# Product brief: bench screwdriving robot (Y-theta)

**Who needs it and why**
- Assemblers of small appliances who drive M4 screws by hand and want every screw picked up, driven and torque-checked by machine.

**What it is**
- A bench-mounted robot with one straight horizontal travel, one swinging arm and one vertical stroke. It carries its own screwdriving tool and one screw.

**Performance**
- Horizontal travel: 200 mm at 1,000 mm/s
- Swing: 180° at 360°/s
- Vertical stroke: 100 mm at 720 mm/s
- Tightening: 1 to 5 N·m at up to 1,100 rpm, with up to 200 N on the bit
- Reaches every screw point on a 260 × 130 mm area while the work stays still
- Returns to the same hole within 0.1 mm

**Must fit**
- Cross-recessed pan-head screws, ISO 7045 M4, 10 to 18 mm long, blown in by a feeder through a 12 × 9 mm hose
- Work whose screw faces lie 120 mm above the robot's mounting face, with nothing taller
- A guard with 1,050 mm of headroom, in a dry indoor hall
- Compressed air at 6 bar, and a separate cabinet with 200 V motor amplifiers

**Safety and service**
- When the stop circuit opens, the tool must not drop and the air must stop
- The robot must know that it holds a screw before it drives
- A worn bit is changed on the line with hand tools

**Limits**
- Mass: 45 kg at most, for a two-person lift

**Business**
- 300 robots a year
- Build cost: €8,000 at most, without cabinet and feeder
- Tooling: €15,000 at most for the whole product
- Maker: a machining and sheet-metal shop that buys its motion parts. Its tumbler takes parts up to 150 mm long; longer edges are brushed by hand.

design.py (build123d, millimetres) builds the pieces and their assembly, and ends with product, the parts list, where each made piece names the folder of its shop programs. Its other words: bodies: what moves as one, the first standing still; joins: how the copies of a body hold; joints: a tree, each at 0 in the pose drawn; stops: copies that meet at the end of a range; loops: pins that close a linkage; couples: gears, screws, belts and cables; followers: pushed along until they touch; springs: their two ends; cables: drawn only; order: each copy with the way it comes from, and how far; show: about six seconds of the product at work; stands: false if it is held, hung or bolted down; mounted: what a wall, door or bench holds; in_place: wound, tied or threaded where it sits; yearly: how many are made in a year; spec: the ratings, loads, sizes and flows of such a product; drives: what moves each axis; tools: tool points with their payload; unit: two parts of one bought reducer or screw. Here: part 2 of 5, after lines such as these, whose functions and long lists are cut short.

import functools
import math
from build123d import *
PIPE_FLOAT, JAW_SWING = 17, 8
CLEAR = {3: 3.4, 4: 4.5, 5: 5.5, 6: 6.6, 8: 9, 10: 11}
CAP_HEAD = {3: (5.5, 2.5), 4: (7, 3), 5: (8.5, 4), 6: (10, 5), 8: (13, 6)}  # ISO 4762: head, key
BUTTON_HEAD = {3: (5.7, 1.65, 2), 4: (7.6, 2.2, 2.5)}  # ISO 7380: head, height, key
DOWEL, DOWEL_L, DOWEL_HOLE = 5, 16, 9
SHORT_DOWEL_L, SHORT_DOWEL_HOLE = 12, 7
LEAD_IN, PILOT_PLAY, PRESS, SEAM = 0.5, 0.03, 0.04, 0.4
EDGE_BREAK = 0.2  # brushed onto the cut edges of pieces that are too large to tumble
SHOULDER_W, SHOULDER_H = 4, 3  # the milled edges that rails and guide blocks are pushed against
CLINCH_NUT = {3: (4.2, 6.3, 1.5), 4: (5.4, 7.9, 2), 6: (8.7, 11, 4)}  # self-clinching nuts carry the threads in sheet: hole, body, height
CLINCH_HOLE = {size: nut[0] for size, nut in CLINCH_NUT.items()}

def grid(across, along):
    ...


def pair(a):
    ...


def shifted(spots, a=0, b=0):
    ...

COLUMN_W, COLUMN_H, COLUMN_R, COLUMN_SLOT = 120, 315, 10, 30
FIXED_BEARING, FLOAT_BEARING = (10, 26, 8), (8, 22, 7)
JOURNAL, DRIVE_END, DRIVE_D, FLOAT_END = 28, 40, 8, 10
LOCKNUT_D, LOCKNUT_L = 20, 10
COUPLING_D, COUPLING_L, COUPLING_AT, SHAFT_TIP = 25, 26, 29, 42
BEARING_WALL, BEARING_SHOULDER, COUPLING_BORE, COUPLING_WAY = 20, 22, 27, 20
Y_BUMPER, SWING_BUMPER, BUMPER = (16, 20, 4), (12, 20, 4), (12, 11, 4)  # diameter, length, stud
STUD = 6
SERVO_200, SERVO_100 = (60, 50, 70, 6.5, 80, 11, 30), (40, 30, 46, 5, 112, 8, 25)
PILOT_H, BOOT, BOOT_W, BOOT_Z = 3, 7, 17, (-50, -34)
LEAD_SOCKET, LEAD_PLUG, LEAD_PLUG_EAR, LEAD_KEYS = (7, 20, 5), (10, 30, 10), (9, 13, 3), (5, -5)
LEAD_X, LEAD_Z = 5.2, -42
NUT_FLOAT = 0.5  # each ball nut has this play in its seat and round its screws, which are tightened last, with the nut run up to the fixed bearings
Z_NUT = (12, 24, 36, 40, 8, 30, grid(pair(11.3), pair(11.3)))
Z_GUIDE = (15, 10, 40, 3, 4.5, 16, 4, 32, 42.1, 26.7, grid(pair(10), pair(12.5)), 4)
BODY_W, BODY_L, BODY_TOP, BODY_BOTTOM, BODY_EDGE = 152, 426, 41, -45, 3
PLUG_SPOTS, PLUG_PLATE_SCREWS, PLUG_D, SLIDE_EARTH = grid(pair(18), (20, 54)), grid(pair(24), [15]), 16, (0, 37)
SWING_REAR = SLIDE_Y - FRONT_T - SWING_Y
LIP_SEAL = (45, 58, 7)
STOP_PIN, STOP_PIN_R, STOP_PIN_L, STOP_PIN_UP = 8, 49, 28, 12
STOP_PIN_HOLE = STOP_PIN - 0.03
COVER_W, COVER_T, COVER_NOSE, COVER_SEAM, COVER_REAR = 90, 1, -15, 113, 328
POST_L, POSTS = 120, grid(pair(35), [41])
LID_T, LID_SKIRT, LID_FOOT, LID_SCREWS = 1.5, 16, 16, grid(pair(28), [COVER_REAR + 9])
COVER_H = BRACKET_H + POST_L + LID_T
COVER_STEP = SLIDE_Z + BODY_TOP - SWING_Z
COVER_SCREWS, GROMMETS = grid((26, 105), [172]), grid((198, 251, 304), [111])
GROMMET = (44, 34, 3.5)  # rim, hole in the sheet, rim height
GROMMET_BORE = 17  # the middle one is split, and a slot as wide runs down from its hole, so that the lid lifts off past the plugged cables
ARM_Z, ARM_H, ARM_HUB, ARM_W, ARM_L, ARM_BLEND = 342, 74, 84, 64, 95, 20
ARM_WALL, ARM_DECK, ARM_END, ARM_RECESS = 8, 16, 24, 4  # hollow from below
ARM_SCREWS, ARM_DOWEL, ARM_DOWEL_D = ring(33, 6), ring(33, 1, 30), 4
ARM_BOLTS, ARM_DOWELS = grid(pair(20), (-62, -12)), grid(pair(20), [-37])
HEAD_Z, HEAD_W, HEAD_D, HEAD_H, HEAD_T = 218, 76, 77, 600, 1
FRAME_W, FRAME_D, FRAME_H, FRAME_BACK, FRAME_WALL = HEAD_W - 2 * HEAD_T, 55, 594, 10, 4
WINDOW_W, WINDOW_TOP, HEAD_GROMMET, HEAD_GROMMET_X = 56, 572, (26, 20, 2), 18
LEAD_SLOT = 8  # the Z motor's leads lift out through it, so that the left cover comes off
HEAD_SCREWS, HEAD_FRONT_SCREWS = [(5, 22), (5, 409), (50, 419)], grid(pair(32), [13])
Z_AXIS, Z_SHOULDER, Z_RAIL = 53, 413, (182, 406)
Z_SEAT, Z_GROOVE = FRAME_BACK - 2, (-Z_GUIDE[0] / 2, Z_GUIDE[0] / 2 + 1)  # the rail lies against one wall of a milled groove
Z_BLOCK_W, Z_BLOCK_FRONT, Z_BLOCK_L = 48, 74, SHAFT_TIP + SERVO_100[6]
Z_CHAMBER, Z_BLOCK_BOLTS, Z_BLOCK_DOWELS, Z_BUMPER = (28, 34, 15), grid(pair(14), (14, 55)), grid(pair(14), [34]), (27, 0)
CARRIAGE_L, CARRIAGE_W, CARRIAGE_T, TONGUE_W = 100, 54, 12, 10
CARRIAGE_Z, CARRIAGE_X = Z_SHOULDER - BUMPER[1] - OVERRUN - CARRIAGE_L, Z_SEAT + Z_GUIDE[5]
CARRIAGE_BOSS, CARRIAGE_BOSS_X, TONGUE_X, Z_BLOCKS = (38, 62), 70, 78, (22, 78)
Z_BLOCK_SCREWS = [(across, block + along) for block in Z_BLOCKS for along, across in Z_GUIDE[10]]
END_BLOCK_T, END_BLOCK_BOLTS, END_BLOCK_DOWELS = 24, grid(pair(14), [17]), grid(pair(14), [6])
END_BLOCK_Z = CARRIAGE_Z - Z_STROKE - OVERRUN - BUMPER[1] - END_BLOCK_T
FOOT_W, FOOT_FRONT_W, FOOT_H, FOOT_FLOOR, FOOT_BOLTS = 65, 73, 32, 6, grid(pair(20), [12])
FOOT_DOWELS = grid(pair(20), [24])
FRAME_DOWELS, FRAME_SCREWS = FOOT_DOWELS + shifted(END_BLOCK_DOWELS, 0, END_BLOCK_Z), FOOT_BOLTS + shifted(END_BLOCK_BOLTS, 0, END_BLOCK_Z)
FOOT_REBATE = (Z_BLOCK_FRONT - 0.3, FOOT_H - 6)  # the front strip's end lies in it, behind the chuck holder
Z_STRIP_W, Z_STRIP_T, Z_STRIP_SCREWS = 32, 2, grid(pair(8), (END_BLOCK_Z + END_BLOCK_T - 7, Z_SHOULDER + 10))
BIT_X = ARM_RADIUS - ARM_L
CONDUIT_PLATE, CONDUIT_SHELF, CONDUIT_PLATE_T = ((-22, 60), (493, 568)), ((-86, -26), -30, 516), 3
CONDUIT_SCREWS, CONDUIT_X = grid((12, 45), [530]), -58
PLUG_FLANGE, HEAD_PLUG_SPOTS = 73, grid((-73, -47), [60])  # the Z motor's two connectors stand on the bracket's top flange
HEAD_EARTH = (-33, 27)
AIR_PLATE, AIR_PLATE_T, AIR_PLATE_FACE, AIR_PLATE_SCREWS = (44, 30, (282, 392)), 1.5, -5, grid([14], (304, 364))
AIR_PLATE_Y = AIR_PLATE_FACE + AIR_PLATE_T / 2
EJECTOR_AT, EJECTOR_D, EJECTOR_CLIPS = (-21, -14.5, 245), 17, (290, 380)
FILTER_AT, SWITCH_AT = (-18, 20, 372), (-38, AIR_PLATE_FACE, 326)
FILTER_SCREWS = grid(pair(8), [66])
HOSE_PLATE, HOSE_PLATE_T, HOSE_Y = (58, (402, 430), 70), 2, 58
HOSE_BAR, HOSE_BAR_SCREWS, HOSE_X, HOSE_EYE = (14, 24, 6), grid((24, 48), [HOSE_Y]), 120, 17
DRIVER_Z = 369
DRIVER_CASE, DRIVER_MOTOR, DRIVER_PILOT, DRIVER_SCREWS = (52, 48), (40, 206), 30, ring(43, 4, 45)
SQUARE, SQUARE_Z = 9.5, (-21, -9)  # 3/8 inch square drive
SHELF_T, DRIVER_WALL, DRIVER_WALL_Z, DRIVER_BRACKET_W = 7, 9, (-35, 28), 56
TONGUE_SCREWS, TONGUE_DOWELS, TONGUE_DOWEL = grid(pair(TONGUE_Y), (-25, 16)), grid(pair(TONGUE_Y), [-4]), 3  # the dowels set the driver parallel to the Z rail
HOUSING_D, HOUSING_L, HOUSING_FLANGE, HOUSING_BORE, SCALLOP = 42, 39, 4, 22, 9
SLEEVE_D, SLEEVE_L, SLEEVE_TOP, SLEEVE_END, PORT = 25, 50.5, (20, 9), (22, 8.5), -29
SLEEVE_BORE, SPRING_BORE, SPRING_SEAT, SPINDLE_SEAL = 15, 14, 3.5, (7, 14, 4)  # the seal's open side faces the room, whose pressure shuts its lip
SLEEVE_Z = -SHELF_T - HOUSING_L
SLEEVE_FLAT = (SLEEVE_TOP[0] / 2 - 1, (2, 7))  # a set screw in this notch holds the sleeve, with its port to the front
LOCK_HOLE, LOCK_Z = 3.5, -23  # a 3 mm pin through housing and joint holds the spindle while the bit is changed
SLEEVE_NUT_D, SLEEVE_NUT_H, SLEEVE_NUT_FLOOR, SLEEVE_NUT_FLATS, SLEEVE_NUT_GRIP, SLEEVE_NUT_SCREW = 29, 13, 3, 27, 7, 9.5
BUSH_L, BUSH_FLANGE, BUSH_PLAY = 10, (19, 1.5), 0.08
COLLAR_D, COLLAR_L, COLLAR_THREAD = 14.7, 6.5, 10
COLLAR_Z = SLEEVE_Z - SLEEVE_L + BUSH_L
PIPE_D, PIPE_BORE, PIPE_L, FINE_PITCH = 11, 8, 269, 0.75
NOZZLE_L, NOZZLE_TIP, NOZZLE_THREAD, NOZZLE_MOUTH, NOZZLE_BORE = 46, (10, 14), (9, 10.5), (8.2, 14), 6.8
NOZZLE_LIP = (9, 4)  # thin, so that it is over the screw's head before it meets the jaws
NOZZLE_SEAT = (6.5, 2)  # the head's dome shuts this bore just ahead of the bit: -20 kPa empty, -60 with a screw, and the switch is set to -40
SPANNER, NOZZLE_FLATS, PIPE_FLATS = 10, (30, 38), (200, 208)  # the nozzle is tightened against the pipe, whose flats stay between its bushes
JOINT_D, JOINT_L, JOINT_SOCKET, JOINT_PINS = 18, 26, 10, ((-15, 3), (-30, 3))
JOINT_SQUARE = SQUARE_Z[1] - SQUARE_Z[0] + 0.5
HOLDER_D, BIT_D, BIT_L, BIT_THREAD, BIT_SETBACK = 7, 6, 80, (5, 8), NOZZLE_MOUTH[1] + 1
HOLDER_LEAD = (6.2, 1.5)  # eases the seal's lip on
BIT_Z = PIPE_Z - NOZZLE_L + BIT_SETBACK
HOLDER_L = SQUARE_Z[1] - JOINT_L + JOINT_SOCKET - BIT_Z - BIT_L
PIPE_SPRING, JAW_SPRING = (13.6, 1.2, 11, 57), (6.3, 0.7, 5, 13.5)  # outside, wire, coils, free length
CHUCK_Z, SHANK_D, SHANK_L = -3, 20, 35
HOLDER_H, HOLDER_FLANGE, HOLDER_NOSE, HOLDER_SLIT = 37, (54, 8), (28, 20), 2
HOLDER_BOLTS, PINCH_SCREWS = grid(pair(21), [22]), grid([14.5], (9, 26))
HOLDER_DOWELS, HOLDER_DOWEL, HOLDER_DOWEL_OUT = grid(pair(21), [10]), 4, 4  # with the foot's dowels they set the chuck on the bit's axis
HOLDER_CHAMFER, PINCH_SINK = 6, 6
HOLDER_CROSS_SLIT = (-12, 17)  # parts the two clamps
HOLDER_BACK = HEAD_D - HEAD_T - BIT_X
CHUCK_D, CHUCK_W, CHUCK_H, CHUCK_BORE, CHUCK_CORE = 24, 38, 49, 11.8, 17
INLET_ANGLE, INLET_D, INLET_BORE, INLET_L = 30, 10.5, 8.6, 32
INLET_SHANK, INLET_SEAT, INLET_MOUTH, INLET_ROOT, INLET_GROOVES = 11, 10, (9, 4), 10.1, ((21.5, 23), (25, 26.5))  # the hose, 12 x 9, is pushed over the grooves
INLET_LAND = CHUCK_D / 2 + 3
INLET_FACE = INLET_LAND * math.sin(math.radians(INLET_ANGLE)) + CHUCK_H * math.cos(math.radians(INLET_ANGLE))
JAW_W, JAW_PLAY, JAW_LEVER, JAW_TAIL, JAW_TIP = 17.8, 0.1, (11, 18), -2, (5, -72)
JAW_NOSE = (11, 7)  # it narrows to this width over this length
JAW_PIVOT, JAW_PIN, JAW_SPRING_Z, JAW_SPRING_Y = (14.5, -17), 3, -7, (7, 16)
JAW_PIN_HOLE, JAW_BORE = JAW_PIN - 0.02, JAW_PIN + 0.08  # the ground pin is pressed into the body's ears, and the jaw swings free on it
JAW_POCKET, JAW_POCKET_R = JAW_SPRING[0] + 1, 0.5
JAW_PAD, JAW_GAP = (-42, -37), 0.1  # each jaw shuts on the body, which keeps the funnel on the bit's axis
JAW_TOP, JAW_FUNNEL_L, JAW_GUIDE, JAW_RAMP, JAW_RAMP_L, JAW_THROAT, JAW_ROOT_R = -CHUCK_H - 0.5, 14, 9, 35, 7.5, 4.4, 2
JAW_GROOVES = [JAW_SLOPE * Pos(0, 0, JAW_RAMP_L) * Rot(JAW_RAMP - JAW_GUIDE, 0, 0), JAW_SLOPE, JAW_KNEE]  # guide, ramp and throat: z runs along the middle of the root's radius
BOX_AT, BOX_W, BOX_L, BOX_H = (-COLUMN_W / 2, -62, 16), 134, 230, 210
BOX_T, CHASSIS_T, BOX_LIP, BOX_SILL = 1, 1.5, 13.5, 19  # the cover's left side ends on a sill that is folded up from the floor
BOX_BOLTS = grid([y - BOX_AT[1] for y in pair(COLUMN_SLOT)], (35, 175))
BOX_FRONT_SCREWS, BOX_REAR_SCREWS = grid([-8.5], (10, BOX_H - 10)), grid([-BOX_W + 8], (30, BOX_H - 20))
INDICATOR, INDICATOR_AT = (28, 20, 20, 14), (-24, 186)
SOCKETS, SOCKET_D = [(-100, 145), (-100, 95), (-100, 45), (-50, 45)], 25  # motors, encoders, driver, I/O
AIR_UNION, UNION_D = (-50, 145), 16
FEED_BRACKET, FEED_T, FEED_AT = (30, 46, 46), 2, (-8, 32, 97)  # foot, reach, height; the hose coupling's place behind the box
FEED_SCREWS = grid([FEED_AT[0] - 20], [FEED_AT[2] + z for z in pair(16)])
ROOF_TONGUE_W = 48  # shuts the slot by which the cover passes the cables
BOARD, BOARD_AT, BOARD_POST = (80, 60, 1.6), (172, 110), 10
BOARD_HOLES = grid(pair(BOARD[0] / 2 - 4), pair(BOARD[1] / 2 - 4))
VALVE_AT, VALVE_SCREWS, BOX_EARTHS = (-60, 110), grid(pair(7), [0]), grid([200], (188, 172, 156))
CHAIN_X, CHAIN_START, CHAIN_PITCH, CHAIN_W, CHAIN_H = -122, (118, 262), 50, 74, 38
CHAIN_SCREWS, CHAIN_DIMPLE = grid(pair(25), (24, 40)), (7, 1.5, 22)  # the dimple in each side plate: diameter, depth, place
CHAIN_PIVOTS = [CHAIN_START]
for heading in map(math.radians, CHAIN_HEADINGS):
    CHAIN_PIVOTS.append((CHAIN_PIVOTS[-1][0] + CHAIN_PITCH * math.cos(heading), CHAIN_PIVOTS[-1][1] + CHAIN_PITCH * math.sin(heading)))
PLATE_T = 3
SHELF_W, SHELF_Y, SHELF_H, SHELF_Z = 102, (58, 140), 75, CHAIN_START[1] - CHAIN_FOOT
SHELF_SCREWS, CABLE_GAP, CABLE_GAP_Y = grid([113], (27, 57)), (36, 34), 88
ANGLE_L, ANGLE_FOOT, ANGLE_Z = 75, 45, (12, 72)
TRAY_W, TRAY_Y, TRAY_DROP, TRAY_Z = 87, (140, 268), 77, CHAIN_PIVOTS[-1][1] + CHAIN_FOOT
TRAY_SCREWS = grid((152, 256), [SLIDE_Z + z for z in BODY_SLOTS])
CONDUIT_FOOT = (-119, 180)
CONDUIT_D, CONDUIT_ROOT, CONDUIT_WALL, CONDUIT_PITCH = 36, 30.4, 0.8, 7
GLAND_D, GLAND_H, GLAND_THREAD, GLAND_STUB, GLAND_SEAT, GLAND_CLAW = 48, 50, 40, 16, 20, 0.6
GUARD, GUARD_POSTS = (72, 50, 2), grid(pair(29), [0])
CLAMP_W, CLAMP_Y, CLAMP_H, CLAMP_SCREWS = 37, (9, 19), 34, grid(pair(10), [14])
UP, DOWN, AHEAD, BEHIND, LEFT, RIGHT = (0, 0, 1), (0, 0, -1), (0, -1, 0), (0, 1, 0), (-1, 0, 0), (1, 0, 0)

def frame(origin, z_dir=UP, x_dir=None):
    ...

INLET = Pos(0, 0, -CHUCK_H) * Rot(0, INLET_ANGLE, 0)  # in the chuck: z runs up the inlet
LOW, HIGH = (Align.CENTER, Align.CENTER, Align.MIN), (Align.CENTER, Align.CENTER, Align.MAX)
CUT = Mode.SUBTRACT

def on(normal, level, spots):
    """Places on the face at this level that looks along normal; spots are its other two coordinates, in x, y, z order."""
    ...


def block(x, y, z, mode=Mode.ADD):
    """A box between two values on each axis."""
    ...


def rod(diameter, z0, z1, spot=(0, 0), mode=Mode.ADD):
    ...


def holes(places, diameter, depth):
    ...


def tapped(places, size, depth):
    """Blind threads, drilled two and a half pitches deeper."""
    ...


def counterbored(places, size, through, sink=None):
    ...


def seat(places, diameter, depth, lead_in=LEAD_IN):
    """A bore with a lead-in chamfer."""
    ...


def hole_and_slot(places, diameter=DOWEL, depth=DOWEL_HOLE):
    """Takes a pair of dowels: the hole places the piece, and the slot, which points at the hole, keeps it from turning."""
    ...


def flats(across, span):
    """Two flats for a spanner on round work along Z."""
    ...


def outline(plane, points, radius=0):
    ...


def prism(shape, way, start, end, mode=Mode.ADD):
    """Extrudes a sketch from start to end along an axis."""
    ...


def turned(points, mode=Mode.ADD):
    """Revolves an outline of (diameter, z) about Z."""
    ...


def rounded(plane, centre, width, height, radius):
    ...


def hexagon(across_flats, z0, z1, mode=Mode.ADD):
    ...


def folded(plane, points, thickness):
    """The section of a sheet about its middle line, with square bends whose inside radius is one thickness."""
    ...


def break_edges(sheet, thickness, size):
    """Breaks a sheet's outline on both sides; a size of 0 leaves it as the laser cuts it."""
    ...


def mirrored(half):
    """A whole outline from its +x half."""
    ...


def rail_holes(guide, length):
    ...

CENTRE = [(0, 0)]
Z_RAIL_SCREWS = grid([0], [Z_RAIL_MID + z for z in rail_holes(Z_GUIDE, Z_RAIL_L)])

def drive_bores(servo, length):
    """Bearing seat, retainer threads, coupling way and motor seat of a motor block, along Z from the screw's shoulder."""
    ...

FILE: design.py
def make_swing_cover(deburr=EDGE_BREAK):
    outer = COVER_W / 2
    with BuildPart() as cover:
        with BuildSketch():
            for radius, mode in ((outer, Mode.ADD), (outer - COVER_T, CUT)):
                with BuildLine():
                    Polyline((-radius, COVER_NOSE), (-radius, COVER_SEAM), (radius, COVER_SEAM), (radius, COVER_NOSE))
                    ThreePointArc((radius, COVER_NOSE), (0, COVER_NOSE - radius), (-radius, COVER_NOSE))
                make_face(mode=mode)
        extrude(amount=COVER_H)
        block(pair(outer), (SWING_REAR - SEAM, COVER_SEAM), (0, COVER_STEP + SEAM), CUT)  # it steps up over the slide
        holes(on(LEFT, -outer, COVER_SCREWS), CLEAR[3], COVER_W)
        break_edges(cover, COVER_T, deburr)
    return cover.part


def make_swing_lid(deburr=EDGE_BREAK):  # its skirts lie inside the nose cover; behind the seam its own sides reach down to the slide
    t, outer, side, top = LID_T, COVER_W / 2, COVER_W / 2 - COVER_T, COVER_H - LID_T / 2
    flat, rear, edge, (slot, middle) = side - 3 * t, COVER_REAR - t / 2, COVER_STEP + SEAM, GROMMETS[1]
    with BuildPart() as lid:
        prism(folded(Plane.XZ, mirrored([(side - t / 2, COVER_H - LID_SKIRT), (side - t / 2, top)]), t), BEHIND, COVER_NOSE + 3, COVER_SEAM - t)
        prism(folded(Plane.XZ, mirrored([(outer - t / 2, edge), (outer - t / 2, top)]), t), BEHIND, COVER_SEAM + SEAM, COVER_REAR - 4 * t)
        prism(folded(Plane.YZ, [(COVER_NOSE, top), (rear, top), (rear, COVER_STEP + t / 2), (COVER_REAR + LID_FOOT, COVER_STEP + t / 2)], t), RIGHT, -flat, flat)
        block(pair(outer - t - SEAM), (COVER_REAR - t, COVER_REAR), (COVER_STEP + 3 * t, COVER_H - 3 * t))
        for way in pair(1):  # closes the rear corners
            block((way * (outer - t), way * outer), (COVER_REAR - 4 * t, COVER_REAR), (edge, COVER_H - 3 * t))
        holes(on(LEFT, -outer, GROMMETS), GROMMET[1], t)
        block((-outer, t - outer), [slot + y for y in pair(GROMMET_BORE / 2)], (edge, middle), CUT)
        with Locations((0, COVER_NOSE, COVER_H)):
            Cylinder(side - SEAM, t, arc_size=180, rotation=(0, 0, 180), align=(Align.CENTER, Align.MIN, Align.MAX))
        holes(on(LEFT, -side, COVER_SCREWS), CLINCH_HOLE[3], 2 * side)
        holes(on(UP, COVER_H, POSTS) + on(UP, COVER_STEP + t, LID_SCREWS), CLEAR[4], t)
        break_edges(lid, t, deburr)
    return lid.part


def arm_plan(inset, end, blend):
    with BuildSketch() as plan:
        Circle(ARM_HUB / 2 - inset)
        Rectangle(end, ARM_W - 2 * inset, align=(Align.MIN, Align.CENTER))
        fillet([v for v in plan.vertices() if 1 < v.X < end - 1 and abs(v.Y) > 1], blend)
        if inset:
            fillet(plan.vertices().group_by(Axis.X)[-1], 11)
    return plan.sketch


def make_arm():
    with BuildPart() as arm:
        prism(arm_plan(0, ARM_L, ARM_BLEND), UP, -ARM_H, 0)
        prism(arm_plan(ARM_WALL, ARM_L - ARM_END, ARM_BLEND + ARM_WALL), UP, -ARM_H, -ARM_DECK, CUT)
        seat(on(UP, 0, CENTRE), LIP_SEAL[0], ARM_RECESS)
        holes(on(UP, 0, ARM_SCREWS), CLEAR[5], ARM_DECK)
        holes(on(UP, -ARM_RECESS, ARM_DOWEL), ARM_DOWEL_D, SHORT_DOWEL_HOLE)
        holes(on(UP, 0, [(STOP_PIN_R, 0)]), STOP_PIN_HOLE, ARM_DECK)
        tapped(on(RIGHT, ARM_L, ARM_BOLTS), 6, 17)
        holes(on(RIGHT, ARM_L, ARM_DOWELS), DOWEL, DOWEL_HOLE)
    return arm.part


# ======== Z head ========

def frame_section(stock=0):
    """stock: what the extrusion carries on its floor."""
    side = FRAME_W / 2
    half = [(0, side), (FRAME_D, side), (FRAME_D, side - FRAME_WALL), (FRAME_BACK + stock, side - FRAME_WALL)]
    return outline(Plane.XY, half + [(x, -y) for x, y in reversed(half)])


def make_z_frame():
    side, rise = FRAME_W / 2, ARM_Z - HEAD_Z
    with BuildPart() as channel:
        prism(frame_section(), UP, 0, FRAME_H)
        chamfer(channel.edges().filter_by(Plane.XY), EDGE_BREAK)  # the sawn ends
        block((Z_SEAT, FRAME_BACK), Z_GROOVE, (0, FRAME_H), CUT)
        holes(on(LEFT, 0, shifted(ARM_BOLTS, 0, rise)), CLEAR[6], FRAME_BACK)
        hole_and_slot(on(LEFT, 0, shifted(ARM_DOWELS, 0, rise)), DOWEL, FRAME_BACK)
        holes(on(LEFT, 0, FRAME_DOWELS + shifted(Z_BLOCK_DOWELS, 0, Z_SHOULDER)), DOWEL, FRAME_BACK)
        holes(on(LEFT, 0, Z_RAIL_SCREWS + AIR_PLATE_SCREWS), 3, FRAME_BACK)
        holes(on(LEFT, 0, shifted(FILTER_SCREWS, *FILTER_AT[1:])), 3, FRAME_BACK)
        counterbored(on(LEFT, 0, FRAME_SCREWS + shifted(Z_BLOCK_BOLTS, 0, Z_SHOULDER)), 5, FRAME_BACK)
        for normal, level in ((AHEAD, -side), (BEHIND, side)):
            tapped(on(normal, level, HEAD_SCREWS[:2]), 3, 6)
            holes(on(normal, level, HEAD_SCREWS[2:]), 3, FRAME_WALL)
        holes(on(BEHIND, side, CONDUIT_SCREWS), 4, FRAME_WALL)
    return channel.part


def make_z_motor_block():
    (width, length, depth), back, front = Z_CHAMBER, FRAME_BACK - Z_AXIS, Z_BLOCK_FRONT - Z_AXIS
    with BuildPart() as housing:
        block((back, front), pair(Z_BLOCK_W / 2), (0, Z_BLOCK_L))
        prism(rounded(Plane.YZ, (0, BEARING_WALL + length / 2), width, length, 5.5), RIGHT, -depth, front, CUT)
        drive_bores(SERVO_100, Z_BLOCK_L)
        tapped(on(LEFT, back, Z_BLOCK_BOLTS), 5, 13)
        hole_and_slot(on(LEFT, back, Z_BLOCK_DOWELS))
        tapped(on(DOWN, 0, [(Z_BUMPER[0] - Z_AXIS, Z_BUMPER[1])]), BUMPER[2], 7.5)
        tapped(on(RIGHT, front, shifted(Z_STRIP_SCREWS[1::2], 0, -Z_SHOULDER)), 3, 5.5)
    return housing.part


def make_z_end_block():
    back, front = FRAME_BACK - Z_AXIS, Z_BLOCK_FRONT - Z_AXIS
    with BuildPart() as end:
        block((back, front), pair(Z_BLOCK_W / 2), (0, END_BLOCK_T))
        seat(on(UP, END_BLOCK_T, CENTRE), FLOAT_BEARING[1], FLOAT_BEARING[2] + 1)
        rod(FLOAT_BEARING[1] - 3, 0, END_BLOCK_T, mode=CUT)
        tapped(on(UP, END_BLOCK_T, [(Z_BUMPER[0] - Z_AXIS, Z_BUMPER[1])]), BUMPER[2], 7.5)
        tapped(on(LEFT, back, END_BLOCK_BOLTS), 5, 13)
        hole_and_slot(on(LEFT, back, END_BLOCK_DOWELS))
        tapped(on(RIGHT, front, shifted(Z_STRIP_SCREWS[::2], 0, -END_BLOCK_Z)), 3, 5.5)
    return end.part


def make_z_carriage():
    side, face, (low, high) = CARRIAGE_W / 2, CARRIAGE_X + CARRIAGE_T, CARRIAGE_BOSS
    with BuildPart() as carriage:
        block((CARRIAGE_X, face), pair(side), (0, CARRIAGE_L))
        block((CARRIAGE_X - SHOULDER_H, CARRIAGE_X), (-side, -Z_GUIDE[7] / 2), (0, CARRIAGE_L))  # the guide blocks' shoulder
        block((face, TONGUE_X), pair(side), (low, CARRIAGE_L))
        block((CARRIAGE_BOSS_X, TONGUE_X), pair(side - TONGUE_W), (low, CARRIAGE_L), CUT)  # the front strip passes here
        prism(rounded(Plane.YZ, (0, high + CARRIAGE_L / 2), CARRIAGE_W - 2 * TONGUE_W, CARRIAGE_L, 5.2), RIGHT, face, TONGUE_X, CUT)
        counterbored(on(RIGHT, face, Z_BLOCK_SCREWS), 3, CARRIAGE_T)
        seat(on(DOWN, low, [(Z_AXIS, 0)]), Z_NUT[1] + NUT_FLOAT, high - low)
        tapped(on(DOWN, low, shifted(Z_NUT[6], Z_AXIS)), 4, 10)
        tapped(on(RIGHT, TONGUE_X, shifted(TONGUE_SCREWS, 0, DRIVER_Z - CARRIAGE_Z)), 4, 10)
        holes(on(RIGHT, TONGUE_X, shifted(TONGUE_DOWELS, 0, DRIVER_Z - CARRIAGE_Z)), TONGUE_DOWEL, SHORT_DOWEL_HOLE)
    return carriage.part


def make_z_foot():
    front, knee, wing = HEAD_D - HEAD_T, FRAME_D + 2, FOOT_FRONT_W / 2
    half = [(FRAME_BACK, FOOT_W / 2), (knee, FOOT_W / 2), (knee + 7, wing), (front - 1, wing), (front, wing - 1)]
    with BuildPart() as foot:
        prism(outline(Plane.XY, [(x, -y) for x, y in half] + half[::-1]), UP, 0, FOOT_H)
        fillet(foot.edges().filter_by(Axis.Z).filter_by_position(Axis.X, knee - 0.01, knee + 0.01), 6.5)
        prism(rounded(Plane.XY, ((FRAME_BACK + front) / 2, 0), 26, 48, 6.5), UP, FOOT_FLOOR, FOOT_H, CUT)
        block((FOOT_REBATE[0], front), pair(FOOT_W), (FOOT_REBATE[1], FOOT_H), CUT)
        tapped(on(LEFT, FRAME_BACK, FOOT_BOLTS) + on(RIGHT, front, shifted(HOLDER_BOLTS, 0, CHUCK_Z)), 5, 13.5)
        hole_and_slot(on(LEFT, FRAME_BACK, FOOT_DOWELS))
        holes(on(RIGHT, front, shifted(HOLDER_DOWELS, 0, CHUCK_Z)), HOLDER_DOWEL, DOWEL_HOLE)
        tapped(on(RIGHT, front, HEAD_FRONT_SCREWS), 3, 6.5)
    return foot.part


def head_cover(way):
    """A side cover with its front flange; way is the side it covers, -1 or 1."""
    t, side = HEAD_T, way * (HEAD_W - HEAD_T) / 2
    prism(folded(Plane.XY, [(0, side), (HEAD_D - t / 2, side), (HEAD_D - t / 2, way * SEAM / 2)], t), UP, 0, HEAD_H - (3 * t if way < 0 else 0))
    block((HEAD_D - t, HEAD_D), (0, way * WINDOW_W / 2), (0, WINDOW_TOP), CUT)
    holes(on((0, way, 0), way * HEAD_W / 2, HEAD_SCREWS) + on(RIGHT, HEAD_D, [HEAD_FRONT_SCREWS[way > 0]]), CLEAR[3], t)


def make_head_cover_left(deburr=EDGE_BREAK):
    t = HEAD_T
    with BuildPart() as cover:
        head_cover(-1)
        prism(folded(Plane.YZ, [(-(HEAD_W - t) / 2, 0), (-(HEAD_W - t) / 2, HEAD_H - t / 2), (HEAD_W / 2 - t - SEAM, HEAD_H - t / 2)], t), RIGHT, 0, HEAD_D - 3 * t)
        holes(on(AHEAD, -HEAD_W / 2, HEAD_SCREWS), CLEAR[3], t)
        holes(on(UP, HEAD_H, [(HEAD_GROMMET_X, 0)]), HEAD_GROMMET[1], t)
        block((0, HEAD_GROMMET_X), pair(LEAD_SLOT / 2), (HEAD_H - t, HEAD_H), CUT)
        break_edges(cover, t, deburr)
    return cover.part


def make_head_cover_right(deburr=EDGE_BREAK):
    with BuildPart() as cover:
        head_cover(1)
        holes(on(BEHIND, HEAD_W / 2, CONDUIT_SCREWS), CLEAR[4], HEAD_T)
        break_edges(cover, HEAD_T, deburr)
    return cover.part


def make_z_strip(deburr=EDGE_BREAK):
    with BuildPart() as strip:
        block((0, Z_STRIP_T), pair(Z_STRIP_W / 2), (FOOT_REBATE[1] + 0.5, WINDOW_TOP))
        holes(on(LEFT, 0, Z_STRIP_SCREWS), CLEAR[3], Z_STRIP_T)
        break_edges(strip, Z_STRIP_T, deburr)
    return strip.part


def make_conduit_bracket():
    ((x0, x1), (z0, z1)), ((s0, s1), reach, level), t = CONDUIT_PLATE, CONDUIT_SHELF, CONDUIT_PLATE_T
    y = (HEAD_W + t) / 2
    with BuildPart() as bracket:
        prism(folded(Plane.YZ, [(PLUG_FLANGE, z1 - t / 2), (y, z1 - t / 2), (y, level - t / 2), (reach, level - t / 2)], t), RIGHT, s0, s1)
        block((s1, x0), (y - t / 2, y + t / 2), (level + 2 * t, z1 - 3 * t))
        block((x0, x1), (y - t / 2, y + t / 2), (z0, z1))
        holes(on(UP, level, [(CONDUIT_X, 0)]), GLAND_THREAD + 0.5, t)
        holes(on(UP, z1, HEAD_PLUG_SPOTS), PLUG_D + 0.4, t)
        holes(on(BEHIND, y + t / 2, CONDUIT_SCREWS) + on(UP, level, [HEAD_EARTH]), CLEAR[4], t)
    return bracket.part


CLIP_SCREWS = grid([EJECTOR_AT[0] + 12.5], EJECTOR_CLIPS)
SWITCH_SCREWS = grid([SWITCH_AT[0]], (SWITCH_AT[2] + 6, SWITCH_AT[2] + 36))


def make_air_bracket():
    (reach, foot, (z0, z1)), t = AIR_PLATE, AIR_PLATE_T
    with BuildPart() as bracket:
        prism(folded(Plane.XY, [(-t / 2, AIR_PLATE_Y + foot), (-t / 2, AIR_PLATE_Y), (-reach, AIR_PLATE_Y)], t), UP, z0, z1)
        block((-reach, -reach + 14), pair(10), (z0, SWITCH_AT[2] - 2), CUT)  # room for the swing cover's nose
        holes(on(LEFT, -t, AIR_PLATE_SCREWS), CLEAR[3], t)
        holes(on(AHEAD, AIR_PLATE_FACE, CLIP_SCREWS + SWITCH_SCREWS), CLINCH_HOLE[3], t)
    return bracket.part


def make_hose_bracket():
    (length, (z0, z1), reach), t = HOSE_PLATE, HOSE_PLATE_T
    with BuildPart() as bracket:
        prism(folded(Plane.YZ, [((HEAD_W + t) / 2, z0), ((HEAD_W + t) / 2, z1 - t / 2), (reach, z1 - t / 2)], t), RIGHT, -2, length)
        holes(on(BEHIND, HEAD_W / 2 + t, HEAD_SCREWS[1:]), CLEAR[3], t)
        holes(on(UP, z1, HOSE_BAR_SCREWS), CLINCH_HOLE[4], t)
    return bracket.part


def make_hose_guide():
    start, width, thickness = HOSE_BAR
    end = HOSE_X + width / 2 + 4
    with BuildPart() as guide:
        extrude(rounded(Plane.XY, ((start + end) / 2, HOSE_Y), end - start, width + 4, 6), thickness)
        rod(HOSE_EYE, 0, thickness, (HOSE_X, HOSE_Y), CUT)
        holes(on(UP, thickness, HOSE_BAR_SCREWS), CLEAR[4], thickness)
    return guide.part


# ======== Driver mount, spindle and pickup ========

def make_driver_bracket():
    back, side, (low, high) = TONGUE_X - BIT_X, DRIVER_BRACKET_W / 2, DRIVER_WALL_Z
    with BuildPart() as bracket:
        block((back, back + DRIVER_WALL), pair(side), (low, high))
        rod(DRIVER_CASE[0] + 1, low, high, mode=CUT)
        block((back, back + DRIVER_WALL), pair(10), (low, high), CUT)
        block((back, 0), pair(side), (-SHELF_T, 0))
        rod(2 * side, -SHELF_T, 0)
        block((back - 2, back), pair(side), (low, high), CUT)
        rod(DRIVER_PILOT, -SHELF_T, 0, mode=CUT)
        holes(on(UP, 0, DRIVER_SCREWS), CLEAR[4], SHELF_T)
        counterbored(on(RIGHT, back + DRIVER_WALL, TONGUE_SCREWS), 4, DRIVER_WALL, 5)
        hole_and_slot(on(LEFT, back, TONGUE_DOWELS), TONGUE_DOWEL, SHORT_DOWEL_HOLE)
    return bracket.part

def make_joint_housing():
    pilot, c = DRIVER_PILOT - PILOT_PLAY, LEAD_IN
    socket, length = SLEEVE_TOP
    with BuildPart() as housing:
        turned([(socket, c - HOUSING_L), (socket + 2 * c, -HOUSING_L), (HOUSING_D - 2, -HOUSING_L), (HOUSING_D, 1 - HOUSING_L), (HOUSING_D, -HOUSING_FLANGE), (DRIVER_CASE[0], -HOUSING_FLANGE),
                (DRIVER_CASE[0], 0), (pilot, 0), (pilot, PILOT_H - c), (pilot - 2 * c, PILOT_H), (HOUSING_BORE, PILOT_H), (HOUSING_BORE, length - HOUSING_L), (socket, length - HOUSING_L)])
        holes(on(RIGHT, HOUSING_D / 2, [(0, sum(SLEEVE_FLAT[1]) / 2 - HOUSING_L)]), 4, HOUSING_D / 2)
        holes(on(BEHIND, HOUSING_D / 2, [(0, LOCK_Z + SHELF_T)]), LOCK_HOLE, HOUSING_D)
        holes(on(DOWN, -HOUSING_L, DRIVER_SCREWS), SCALLOP, HOUSING_L - HOUSING_FLANGE)
        holes(on(UP, 0, DRIVER_SCREWS), CLEAR[4], HOUSING_FLANGE)
    return housing.part


SLEEVE_STOP = COLLAR_Z + COLLAR_L + PIPE_FLOAT - SLEEVE_Z


def make_pipe_sleeve():
    (top, top_l), (end, end_l), (seal_in, seal_d, seal_l) = SLEEVE_TOP, SLEEVE_END, SPINDLE_SEAL
    spigot, c = top - PILOT_PLAY, LEAD_IN
    with BuildPart() as sleeve:
        turned([(SLEEVE_BORE + 2 * LEAD_IN, -SLEEVE_L), (end - 1.6, -SLEEVE_L), (end, 0.8 - SLEEVE_L), (end, end_l - 2 - SLEEVE_L), (end - 1.6, end_l - 2 - SLEEVE_L), (end - 1.6, end_l - SLEEVE_L),
                (SLEEVE_D, end_l - SLEEVE_L), (SLEEVE_D, 0), (spigot, 0), (spigot, top_l - c), (spigot - 2 * c, top_l),
                (seal_d + 2 * c, top_l), (seal_d, top_l - c), (seal_d, top_l - seal_l), (seal_in + 0.5, top_l - seal_l), (seal_in + 0.5, SPRING_SEAT), (SPRING_BORE, SPRING_SEAT),
                (SPRING_BORE, SLEEVE_STOP), (SLEEVE_BORE, SLEEVE_STOP), (SLEEVE_BORE, LEAD_IN - SLEEVE_L)])
        block((SLEEVE_D / 2 - 1, SLEEVE_D), pair(SLEEVE_D), (PORT - 6, PORT + 6), CUT)  # the elbow's seat
        block((SLEEVE_FLAT[0], top), pair(top), SLEEVE_FLAT[1], CUT)
        holes(on(RIGHT, SLEEVE_D / 2, [(0, PORT)]), 5, SLEEVE_D / 2)
    return sleeve.part


def make_sleeve_nut():
    with BuildPart() as nut:
        turned([(PIPE_D + 1, 0), (SLEEVE_NUT_D - 2, 0), (SLEEVE_NUT_D, 1), (SLEEVE_NUT_D, SLEEVE_NUT_H - 0.3), (SLEEVE_END[0], SLEEVE_NUT_H - 0.3),
                (SLEEVE_END[0], SLEEVE_NUT_FLOOR + 2), (SLEEVE_END[0] + 0.6, SLEEVE_NUT_FLOOR + 2), (SLEEVE_END[0] + 0.6, SLEEVE_NUT_FLOOR), (PIPE_D + 1, SLEEVE_NUT_FLOOR)])
        for way in pair(1):
            block(pair(SLEEVE_NUT_D), (way * SLEEVE_NUT_FLATS / 2, way * SLEEVE_NUT_D), (0, SLEEVE_NUT_GRIP), CUT)
        holes(on(AHEAD, -SLEEVE_NUT_D / 2, [(0, SLEEVE_NUT_SCREW)]), 3, SLEEVE_NUT_D / 2)
    return nut.part


def make_pipe_bush():
    (flange, thickness), bore, outside = BUSH_FLANGE, PIPE_D + BUSH_PLAY, SLEEVE_BORE + PRESS
    with BuildPart() as bush:
        turned([(bore, -thickness), (flange, -thickness), (flange, 0), (outside, 0), (outside, BUSH_L - 0.6), (outside - 0.6, BUSH_L), (bore + 0.6, BUSH_L), (bore, BUSH_L - 0.3)])
    return bush.part


def make_pickup_pipe():
    neck, c, core, depth = PIPE_L - COLLAR_L, 0.6, NOZZLE_THREAD[0] - FINE_PITCH, NOZZLE_THREAD[1] + 2
    with BuildPart() as pipe:
        turned([(NOZZLE_THREAD[0], 0), (PIPE_D, 0), (PIPE_D, neck), (COLLAR_THREAD - 1, neck), (COLLAR_THREAD - 1, neck + 1.5), (COLLAR_THREAD, neck + 1.5), (COLLAR_THREAD, PIPE_L - c),
                (COLLAR_THREAD - 2 * c, PIPE_L), (PIPE_BORE, PIPE_L), (PIPE_BORE, depth + 2), (core, depth + 2), (core, depth), (NOZZLE_THREAD[0], depth)])
        flats(SPANNER, PIPE_FLATS)
    return pipe.part


def make_pipe_collar():
    with BuildPart() as collar:
        turned([(COLLAR_THREAD, 0), (COLLAR_D, 0), (COLLAR_D, COLLAR_L), (COLLAR_THREAD, COLLAR_L)])
    return collar.part


def make_nozzle():
    (tip, tip_l), (thread, thread_l), (mouth, mouth_l), top = NOZZLE_TIP, NOZZLE_THREAD, NOZZLE_MOUTH, NOZZLE_L + NOZZLE_THREAD[1]
    (lip, lip_l), (land, land_l) = NOZZLE_LIP, NOZZLE_SEAT
    with BuildPart() as nozzle:
        turned([(mouth, 0), (lip, 0), (tip, lip_l), (tip, tip_l), (PIPE_D - 0.1, tip_l + 8), (PIPE_D - 0.1, NOZZLE_L), (thread - 0.8, NOZZLE_L), (thread - 0.8, NOZZLE_L + 1.5),
                (thread, NOZZLE_L + 1.5), (thread, top - 0.4), (thread - 0.8, top), (NOZZLE_BORE, top), (NOZZLE_BORE, mouth_l + land_l), (land, mouth_l + land_l), (land, mouth_l), (mouth, mouth_l)])
        flats(SPANNER, NOZZLE_FLATS)
    return nozzle.part


def make_bit_joint():  # takes the driver's 3/8 inch square
    with BuildPart() as joint:
        turned([(0, -JOINT_L), (JOINT_D - 2, -JOINT_L), (JOINT_D, 1 - JOINT_L), (JOINT_D, -LEAD_IN), (JOINT_D - 2 * LEAD_IN, 0), (0, 0)])
        block(pair(SQUARE / 2 + 0.05), pair(SQUARE / 2 + 0.05), (-JOINT_SQUARE, 0), CUT)
        rod(SQUARE + 0.3, JOINT_SOCKET - JOINT_L + 1, 0, mode=CUT)
        rod(HOLDER_D, -JOINT_L, 0, mode=CUT)
        for z, pin in JOINT_PINS:
            holes(on(RIGHT, JOINT_D / 2, [(0, z - SQUARE_Z[1])]), pin, JOINT_D)
        holes(on(BEHIND, JOINT_D / 2, [(0, LOCK_Z - SQUARE_Z[1])]), LOCK_HOLE, JOINT_D)
    return joint.part


def make_bit_holder():
    z, pin = JOINT_PINS[1]
    with BuildPart() as holder:
        turned([(0, 0), (HOLDER_LEAD[0], 0), (HOLDER_D, HOLDER_LEAD[1]), (HOLDER_D, HOLDER_L), (0, HOLDER_L)])
        tapped(on(DOWN, 0, CENTRE), BIT_THREAD[0], BIT_THREAD[1] + 1.5)
        holes(on(RIGHT, HOLDER_D / 2, [(0, z - BIT_Z - BIT_L)]), pin, HOLDER_D)
    return holder.part


def make_spring(spring, length):
    with BuildPart() as coil:
        rod(spring[0], 0, length)
        rod(spring[0] - 2 * spring[1], 0, length, mode=CUT)
    return coil.part


PIPE_SPRING_L, JAW_SPRING_L = SLEEVE_Z + SPRING_SEAT - COLLAR_Z - COLLAR_L, JAW_SPRING_Y[1] - JAW_SPRING_Y[0]


def make_pipe_spring():
    return make_spring(PIPE_SPRING, PIPE_SPRING_L)


def make_jaw_spring():
    return make_spring(JAW_SPRING, JAW_SPRING_L)


# ======== Chuck ========

def make_chuck_holder():
    (flange_w, flange_t), (nose_w, nose_l), (root, level) = HOLDER_FLANGE, HOLDER_NOSE, HOLDER_CROSS_SLIT
    with BuildPart() as holder:
        block((HOLDER_BACK, HOLDER_BACK + flange_t), pair(flange_w / 2), (0, HOLDER_H))
        block((HOLDER_BACK, nose_l), pair(nose_w / 2), (0, HOLDER_H))
        chamfer(holder.edges().filter_by(Axis.Z).group_by(Axis.X)[-1], HOLDER_CHAMFER)
        seat(on(DOWN, 0, CENTRE), SHANK_D, HOLDER_H)
        block((0, nose_l), pair(HOLDER_SLIT / 2), (0, HOLDER_H), CUT)
        block((root, nose_l), pair(nose_w / 2), (level - HOLDER_SLIT / 2, level + HOLDER_SLIT / 2), CUT)
        holes(on(LEFT, HOLDER_BACK, HOLDER_BOLTS), CLEAR[5], flange_t)
        hole_and_slot(on(LEFT, HOLDER_BACK, HOLDER_DOWELS), HOLDER_DOWEL, flange_t)
        holes(on(BEHIND, nose_w / 2, PINCH_SCREWS), 4, nose_w)
        counterbored(on(BEHIND, nose_w / 2, PINCH_SCREWS), 4, nose_w / 2, PINCH_SINK)
    return holder.part


INLET_SCREW = INLET * frame((0, CHUCK_CORE / 2, INLET_FACE - INLET_SEAT / 2), BEHIND)


def make_chuck_body():
    front, side = CHUCK_D / 2, CHUCK_W / 2
    lip = (INLET * Pos(CHUCK_CORE / 2, 0, INLET_FACE)).position
    with BuildPart() as body:
        block(pair(front), pair(side), (-CHUCK_H, 0))
        prism(outline(Plane.XZ, [(front, 0), (front, -CHUCK_H), (lip.X - 3, -CHUCK_H), (lip.X, lip.Z), (INLET_LAND, 0)]), BEHIND, *pair(CHUCK_CORE / 2))
        turned([(0, 0), (SHANK_D - PILOT_PLAY, 0), (SHANK_D - PILOT_PLAY, SHANK_L), (0, SHANK_L)])
        rod(CHUCK_BORE, -CHUCK_H, SHANK_L, mode=CUT)
        seat(on(UP, SHANK_L, CENTRE), SLEEVE_BORE, BUSH_L + 0.5)
        for way in pair(1):
            prism(rounded(Plane.XZ, (0, -CHUCK_H / 2), JAW_W + 2 * JAW_PLAY, CHUCK_H + 14, 5.2), (0, way, 0), CHUCK_CORE / 2, side, CUT)
            holes(on((0, way, 0), way * CHUCK_CORE / 2, [(0, JAW_SPRING_Z)]), JAW_SPRING[0] + 0.5, CHUCK_CORE / 2 - JAW_SPRING_Y[0])
        holes(on(LEFT, -front, grid(pair(JAW_PIVOT[0]), [JAW_PIVOT[1]])), JAW_PIN_HOLE, CHUCK_D)
        holes([INLET * Pos(0, 0, INLET_FACE)], INLET_SHANK, INLET_SEAT)
        holes([INLET_SCREW], 3, CHUCK_CORE / 2)
        holes([INLET * Pos(0, 0, INLET_FACE)], INLET_BORE, INLET_FACE - 3)
    return body.part


def make_chuck_inlet():  # held by a set screw, so that it pulls out to clear a jam; its mouth is as wide as the hose's bore
    shank, (mouth, flare) = INLET_SHANK - PILOT_PLAY, INLET_MOUTH
    grooves = [corner for low, high in INLET_GROOVES for corner in ((INLET_D, low), (INLET_ROOT, low), (INLET_ROOT, high), (INLET_D, high))]
    with BuildPart() as inlet:
        turned([(INLET_BORE, 0), (shank - 0.6, 0), (shank, 0.3), (shank, INLET_SEAT), (INLET_D, INLET_SEAT + LEAD_IN), *grooves,
                (INLET_D, INLET_L - 1.5), (INLET_D - 0.4, INLET_L), (mouth, INLET_L), (INLET_BORE, INLET_L - flare)])
    return inlet.part


def make_jaw():
    (inner, outer), (tip, bottom), apex = JAW_LEVER, JAW_TIP, JAW_ROOT_R * math.sqrt(2)
    face, pad, (low, high) = JAW_GAP / 2, CHUCK_CORE / 2, JAW_PAD
    roots = [(inner, high + inner - pad), (inner, low - inner + pad)]
    with BuildSketch() as vee:
        Polygon((0, apex), (-JAW_W, apex - JAW_W), (JAW_W, apex - JAW_W), align=None)
        fillet(vee.vertices().sort_by(Axis.Y)[-1], JAW_ROOT_R)
    with BuildPart() as funnel:
        for groove, mode in zip(JAW_GROOVES, (Mode.ADD, Mode.INTERSECT, Mode.ADD)):
            extrude(vee.sketch.moved(groove), 2 * JAW_FUNNEL_L, both=True, mode=mode)
        split(bisect_by=Plane.XY.offset(JAW_TOP + 1), keep=Keep.BOTTOM)
    with BuildPart() as jaw:
        with BuildSketch(Plane.YZ) as side:
            Polygon((face, JAW_TOP), (face, bottom), (tip, bottom), (tip + 2, bottom + 9), (outer, bottom + 12), (outer, JAW_TAIL), (inner, JAW_TAIL),
                    roots[0], (pad, high), (pad, low), roots[1], (inner, JAW_TOP), align=None)
            fillet([v for v in side.vertices() if (round(v.X, 3), round(v.Y, 3)) in ((inner, JAW_TOP), (tip + 2, bottom + 9), *roots)], 2.1)
        extrude(amount=JAW_W / 2, both=True)
        for way in pair(1):
            prism(outline(Plane.XZ, [(way * JAW_NOSE[0] / 2, bottom), (way * JAW_W / 2, bottom), (way * JAW_W / 2, bottom + JAW_NOSE[1])]), BEHIND, 0, outer, CUT)
        add(funnel.part, mode=CUT)
        holes(on(RIGHT, JAW_W / 2, [JAW_PIVOT]), JAW_BORE, JAW_W)
        holes(on(AHEAD, inner, [(0, JAW_SPRING_Z)]), JAW_POCKET, JAW_SPRING_Y[1] - inner)
        fillet(jaw.edges().filter_by_position(Axis.Y, JAW_SPRING_Y[1] - 0.01, JAW_SPRING_Y[1] + 0.01).filter_by(GeomType.CIRCLE), JAW_POCKET_R)
    return jaw.part


# ======== Junction box and chain brackets ========

BOX_REAR = BOX_L - BOX_T  # the outside of the chassis' rear wall
BOARD_POSTS = shifted(BOARD_HOLES, *BOARD_AT)
ROOF_GAP = (CHAIN_X - BOX_AT[0], CABLE_GAP_Y - BOX_AT[1])  # where the cables rise


def make_box_chassis(deburr=EDGE_BREAK):
    t, depth, top = CHASSIS_T, BOX_W - 3 * BOX_T, BOX_H - 3 * BOX_T
    roof, (near, far) = BOX_H - BOX_T - SEAM, (ROOF_GAP[1] + y for y in pair(ROOF_TONGUE_W / 2))
    with BuildPart() as chassis:
        prism(folded(Plane.XY, [(-BOX_LIP, BOX_T + t / 2), (-t / 2, BOX_T + t / 2), (-t / 2, BOX_REAR - t / 2), (-depth, BOX_REAR - t / 2)], t), UP, 3 * t, top)
        prism(folded(Plane.XZ, [(-t / 2, top), (-t / 2, t / 2), (t / 2 - BOX_W, t / 2), (t / 2 - BOX_W, BOX_SILL)], t), BEHIND, BOX_T + 3 * t, BOX_REAR - 3 * t)
        block((-BOX_W, t - BOX_W), (BOX_T + SEAM, BOX_L), (3 * t, BOX_SILL))
        block((-t, 0), (near - t, far + t), (roof - 3 * t, top), CUT)  # relief for the tongue's bend
        prism(folded(Plane.XZ, [(-t / 2, roof - 4 * t), (-t / 2, roof - t / 2), (ROOF_GAP[0] + CABLE_GAP[0] / 2 + SEAM, roof - t / 2)], t), BEHIND, near, far)
        holes(on(RIGHT, 0, BOX_BOLTS), CLEAR[5], t)
        holes(on(RIGHT, 0, BOARD_POSTS) + on(AHEAD, BOX_T, BOX_FRONT_SCREWS) + on(BEHIND, BOX_REAR, BOX_REAR_SCREWS) + on(DOWN, 0, shifted(VALVE_SCREWS, *VALVE_AT)), CLINCH_HOLE[3], t)
        holes(on(BEHIND, BOX_REAR, FEED_SCREWS), CLINCH_HOLE[4], t)
        holes(on(RIGHT, 0, BOX_EARTHS), CLEAR[4], t)
        holes(on(BEHIND, BOX_REAR, SOCKETS), SOCKET_D + 0.4, t)
        holes(on(BEHIND, BOX_REAR, [AIR_UNION]), UNION_D + 0.4, t)
        break_edges(chassis, t, deburr)
    return chassis.part


def make_box_cover(deburr=EDGE_BREAK):
    t, left, foot, gap = BOX_T, BOX_T / 2 - BOX_W, BOX_SILL + SEAM, ROOF_GAP
    with BuildPart() as cover:
        prism(folded(Plane.XY, [(0, t / 2), (left, t / 2), (left, BOX_L - t / 2), (16 - BOX_W, BOX_L - t / 2)], t), UP, foot, BOX_H - 2.5 * t)
        block((2.5 * t - BOX_W, 0), (0, t), (0, BOX_H))
        prism(folded(Plane.XZ, [(left, foot), (left, BOX_H - t / 2), (0, BOX_H - t / 2)], t), BEHIND, 2.5 * t, BOX_L - 2.5 * t)
        block((2.5 * t - BOX_W, 0), (t + SEAM, BOX_L), (BOX_H - t, BOX_H))
        prism(rounded(Plane.XY, (gap[0] + BOX_W / 2 - CABLE_GAP[0] / 2, gap[1]), BOX_W, CABLE_GAP[1], 4), UP, BOX_H - t, BOX_H, CUT)  # open, so that it comes off past the cables
        holes(on(AHEAD, 0, BOX_FRONT_SCREWS) + on(BEHIND, BOX_L, BOX_REAR_SCREWS), CLEAR[3], t)
        prism(rounded(Plane.XZ, INDICATOR_AT, INDICATOR[2], INDICATOR[3], 1), BEHIND, 0, t, CUT)
        break_edges(cover, t, deburr)
    return cover.part


def make_feed_bracket():  # holds the coupling at which the feeder's hose meets the robot's
    (foot, reach, height), (x, y, z), t = FEED_BRACKET, FEED_AT, FEED_T
    with BuildPart() as bracket:
        prism(folded(Plane.XY, [(x - foot, t / 2), (x + t / 2, t / 2), (x + t / 2, reach)], t), UP, z - height / 2, z + height / 2)
        holes(on(LEFT, x, [(y, z)]), UNION_D + 0.4, t)
        holes(on(BEHIND, t, FEED_SCREWS), CLEAR[4], t)
    return bracket.part


def make_io_board():
    with BuildPart() as board:
        block(pair(BOARD[0] / 2), pair(BOARD[1] / 2), (0, BOARD[2]))
        holes(on(UP, BOARD[2], BOARD_HOLES), 3.2, BOARD[2])
    return board.part


ANGLE_BOLTS = grid([COLUMN_W / 2 - COLUMN_SLOT], (ANGLE_Z[0] + 12, ANGLE_Z[1] - 12))


def make_shelf_angle():
    t, rear = PLATE_T, COLUMN_W / 2
    with BuildPart() as angle:
        prism(folded(Plane.XY, [(ANGLE_FOOT, rear + t / 2), (t / 2, rear + t / 2), (t / 2, rear + ANGLE_L)], t), UP, *ANGLE_Z)
        holes(on(BEHIND, rear + t, ANGLE_BOLTS), CLEAR[5], t)
        holes(on(LEFT, 0, SHELF_SCREWS), CLINCH_HOLE[6], t)
    return angle.part


def make_chain_shelf():
    t, x = PLATE_T, CHAIN_X + COLUMN_W / 2
    with BuildPart() as shelf:
        prism(folded(Plane.XZ, [(-t / 2, SHELF_H), (-t / 2, -t / 2), (-SHELF_W, -t / 2)], t), BEHIND, *SHELF_Y)
        holes(on(LEFT, -t, SHELF_SCREWS), CLEAR[6], t)
        holes(on(UP, 0, [(x + a, CHAIN_START[0] - b) for a, b in CHAIN_SCREWS]), CLINCH_HOLE[4], t)
        prism(rounded(Plane.XY, (x, CABLE_GAP_Y), *CABLE_GAP, 4), UP, -t, 0, CUT)
    return shelf.part


def make_chain_bracket():
    t, x, gland = PLATE_T, CHAIN_X + BODY_W / 2, (CONDUIT_FOOT[0] + BODY_W / 2, CONDUIT_FOOT[1])
    with BuildPart() as bracket:
        prism(folded(Plane.XZ, [(-t / 2, -TRAY_DROP), (-t / 2, t / 2), (-TRAY_W, t / 2)], t), BEHIND, *TRAY_Y)
        holes(on(LEFT, -t, shifted(TRAY_SCREWS, 0, -TRAY_Z)), CLEAR[4], t)
        for spots, diameter in ((CHAIN_SCREWS, CLINCH_HOLE[4]), (CLAMP_SCREWS, CLEAR[4])):
            holes(on(UP, t, [(x + a, CHAIN_PIVOTS[-1][0] - b) for a, b in spots]), diameter, t)
        holes(on(UP, t, [gland]), GLAND_THREAD + 0.5, t)
        holes(on(UP, t, shifted(GUARD_POSTS, *gland)), CLINCH_HOLE[4], t)
    return bracket.part


def make_gland_guard():  # steadies the conduit's gland against the arch's pull
    width, length, t = GUARD
    with BuildPart() as guard:
        extrude(rounded(Plane.XY, (0, 0), width, length, 4), t)
        rod(CONDUIT_D + 2, 0, t, mode=CUT)
        holes(on(UP, t, GUARD_POSTS), CLEAR[4], t)
    return guard.part


# ======== Bought: fasteners ========

@functools.cache
def make_screw(standard, size, length):
    tip = 0.12 * size
    with BuildPart() as screw:
        if standard == "ISO4762":
            head, key = CAP_HEAD[size]
            turned([(0, -length), (size - 2 * tip, -length), (size, tip - length), (size, 0), (head, 0), (head, 0.9 * size), (0.9 * head, size), (0, size)])
            hexagon(key, 0.45 * size, size, CUT)
        elif standard == "ISO7380":
            head, height, key = BUTTON_HEAD[size]
            turned([(0, -length), (size - 2 * tip, -length), (size, tip - length), (size, 0), (head, 0), (head, 0.15 * height), (0.88 * head, 0.5 * height), (0.5 * head, height), (0, height)])
            hexagon(key, 0.35 * height, height, CUT)
        elif standard == "ISO4026":
            turned([(0, -length), (size - 2 * tip, -length), (size, tip - length), (size, 0), (0, 0)])
            hexagon(size / 2, -2, 0, CUT)
        elif standard == "CLINCH":
            shank, body, height = CLINCH_NUT[size]
            turned([(size, -length), (shank, -length), (shank, 0), (body, 0), (body, height), (size, height)])
        elif standard == "ISO8750":
            turned([(size / 2, 0), (0.9 * size, 0), (size + PRESS, 0.2 * size), (size + PRESS, length - 0.2 * size), (0.9 * size, length), (size / 2, length)])
        else:  # dowels, ISO 2338 and hardened ISO 8734
            turned([(0, 0), (0.8 * size, 0), (size, 0.1 * size), (size, length - 0.1 * size), (0.8 * size, length), (0, length)])
    return screw.part


def make_slot_nut(slot, size, length):
    opening, lip, width, depth = slot
    side, height = 0.42 * width, 0.83 * (depth - lip)
    with BuildPart() as nut:
        half = [(opening / 2 - 0.2, 0.8), (opening / 2 - 0.2, 0), (side, 0), (side, -0.62 * height), (0.6 * side, -height)]
        prism(outline(Plane.YZ, mirrored(half)), RIGHT, -length / 2, length / 2)
        rod(size, -height, 1, mode=CUT)
    return nut.part


def make_post(size, across_flats, length):
    with BuildPart() as post:
        hexagon(across_flats, 0, length)
        rod(size, -STUD, 0)
        holes(on(UP, length, CENTRE), size, min(length - 1, 10))
    return post.part


def make_hexagon_nut(thread, across_flats, height):
    with BuildPart() as nut:
        hexagon(across_flats, 0, height)
        Cone(0.48 * across_flats + 1.73 * height, 0.48 * across_flats, height, align=LOW, mode=Mode.INTERSECT)
        rod(thread, 0, height, mode=CUT)
    return nut.part


def make_ring(bore, outside, height):
    with BuildPart() as ring_:
        rod(outside, 0, height)
        rod(bore, 0, height, mode=CUT)
    return ring_.part


def make_bumper(bumper):
    diameter, length, stud = bumper
    with BuildPart() as pad:
        turned([(0, -STUD), (stud, -STUD), (stud, 0), (diameter, 0), (diameter, length - 1), (diameter - 2, length), (0, length)])
    return pad.part


# ======== Bought: guides, screws, bearings and motors ========

def rail_section(guide, play):
    w, waist, h = guide[0] / 2 + play, guide[0] / 2 - 0.13 * guide[1] + play, guide[1]
    return outline(Plane.YZ, mirrored([(w, -play), (w, 0.45 * h), (waist, 0.58 * h), (waist, 0.68 * h), (w, 0.8 * h), (w, 0.95 * h + play), (w - 0.05 * h, h + play)]))


def make_rail(guide, length):
    with BuildPart() as rail:
        prism(rail_section(guide, 0), RIGHT, -length / 2, length / 2)
        counterbored(on(UP, guide[1], grid(rail_holes(guide, length), [0])), guide[3], guide[1], guide[4])
    return rail.part


def make_guide_block(guide):
    size, _, height, gap, width, length, steel, spots, thread = guide[3:]
    with BuildPart() as runner:
        block(pair(steel / 2), pair(width / 2), (gap, height))
        block(pair(length / 2), pair(width / 2 - 0.5), (gap, height - 1))
        prism(rail_section(guide, 0.15), RIGHT, -length / 2, length / 2, CUT)
        holes(on(UP, height, spots), size, thread)
    return runner.part


def make_ball_screw(diameter, length):
    journal, end, groove = FIXED_BEARING[0], FLOAT_BEARING[0], -length - FLOAT_BEARING[2]
    with BuildPart() as screw:
        turned([(0, -length - FLOAT_END), (end - 1, -length - FLOAT_END), (end, 0.5 - length - FLOAT_END), (end, groove - 0.9), (end - 0.4, groove - 0.9), (end - 0.4, groove), (end, groove),
                (end, -length), (diameter - 1.4, -length), (diameter, 0.7 - length), (diameter, -0.3), (diameter - 0.6, 0), (journal, 0), (journal, JOURNAL),
                (DRIVE_D, JOURNAL), (DRIVE_D, DRIVE_END - 0.5), (DRIVE_D - 1, DRIVE_END), (0, DRIVE_END)])
    return screw.part


def make_ball_nut(nut, hole):
    screw, body, length, flange, thickness, flats, spots = nut
    with BuildPart() as part:
        turned([(screw + 0.4, -thickness), (flange, -thickness), (flange, 0), (body, 0), (body, length - thickness - 0.8), (body - 1.6, length - thickness), (screw + 0.4, length - thickness)])
        for way in pair(1):
            block(pair(flange), (way * flats / 2, way * flange), (-thickness, 0), CUT)
        holes(on(UP, 0, spots), hole, thickness)
    return part.part


def make_inner_ring(bearing):
    bore, outside, width = bearing
    return make_ring(bore, bore + 0.32 * (outside - bore), width)


def make_outer_ring(bearing):
    bore, outside, width = bearing
    inside, shield = bore + 0.32 * (outside - bore) + 0.1, outside - 0.3 * (outside - bore)
    with BuildPart() as ring_:
        turned([(inside, 0.5), (shield, 0.5), (shield, 0), (outside - 0.6, 0), (outside, 0.3), (outside, width - 0.3), (outside - 0.6, width), (shield, width), (shield, width - 0.5), (inside, width - 0.5)])
    return ring_.part


def make_locknut():
    with BuildPart() as nut:
        hexagon(LOCKNUT_D * 0.85, 4, LOCKNUT_L)
        rod(14.5, 0, 4)
        rod(FIXED_BEARING[0], 0, LOCKNUT_L, mode=CUT)
    return nut.part


def make_circlip():
    with BuildPart() as clip:
        add(make_ring(FLOAT_BEARING[0] - 0.4, 11, 0.8))
        block((0, 6), pair(0.8), (0, 0.8), CUT)
    return clip.part


def make_coupling(shaft):
    middle = COUPLING_L / 2
    with BuildPart() as coupling:
        turned([(DRIVE_D, 0), (COUPLING_D, 0), (COUPLING_D, middle - 4), (COUPLING_D - 2, middle - 4), (COUPLING_D - 2, middle + 4), (COUPLING_D, middle + 4), (COUPLING_D, COUPLING_L),
                (shaft, COUPLING_L), (shaft, middle - 1), (DRIVE_D, middle - 1)])
        for z in (0, COUPLING_L - 8):  # the clamp hubs' slits
            block((0, COUPLING_D), pair(0.5), (z, z + 8), CUT)
    return coupling.part


# Power and encoder, on the 200 W motor: z runs out of the case, and x toward the plug's screw
LEAD_PLACES = [frame((way * LEAD_X, SERVO_200[0] / 2, LEAD_Z), BEHIND, (way, 0, 0)) for way in (1, -1)]
LEAD_SCREWS = [place * Pos(LEAD_PLUG_EAR[0], 0, 0) for place in LEAD_PLACES]


def lead_socket(key, play=0):
    """A socket's insert, with its keyway."""
    width, length, height = LEAD_SOCKET
    with BuildPart() as insert:
        block(pair(width / 2 + play), pair(length / 2 + play), (0, height + play))
        block((width / 2 - 1 + play, width), [key + y for y in pair(1 - play)], (0, height + play), CUT)
    return insert.part


def make_lead_plug(key):  # its lead leaves by either end
    (width, length, height), (screw, reach, ear) = LEAD_PLUG, LEAD_PLUG_EAR
    with BuildPart() as plug:
        extrude(rounded(Plane.XY, (0, 0), width, length, 1.5), height)
        block((0, reach), pair(4), (0, ear))
        add(lead_socket(key, 0.1), mode=CUT)
        holes(on(UP, ear, [(screw, 0)]), CLEAR[3], ear)
    return plug.part
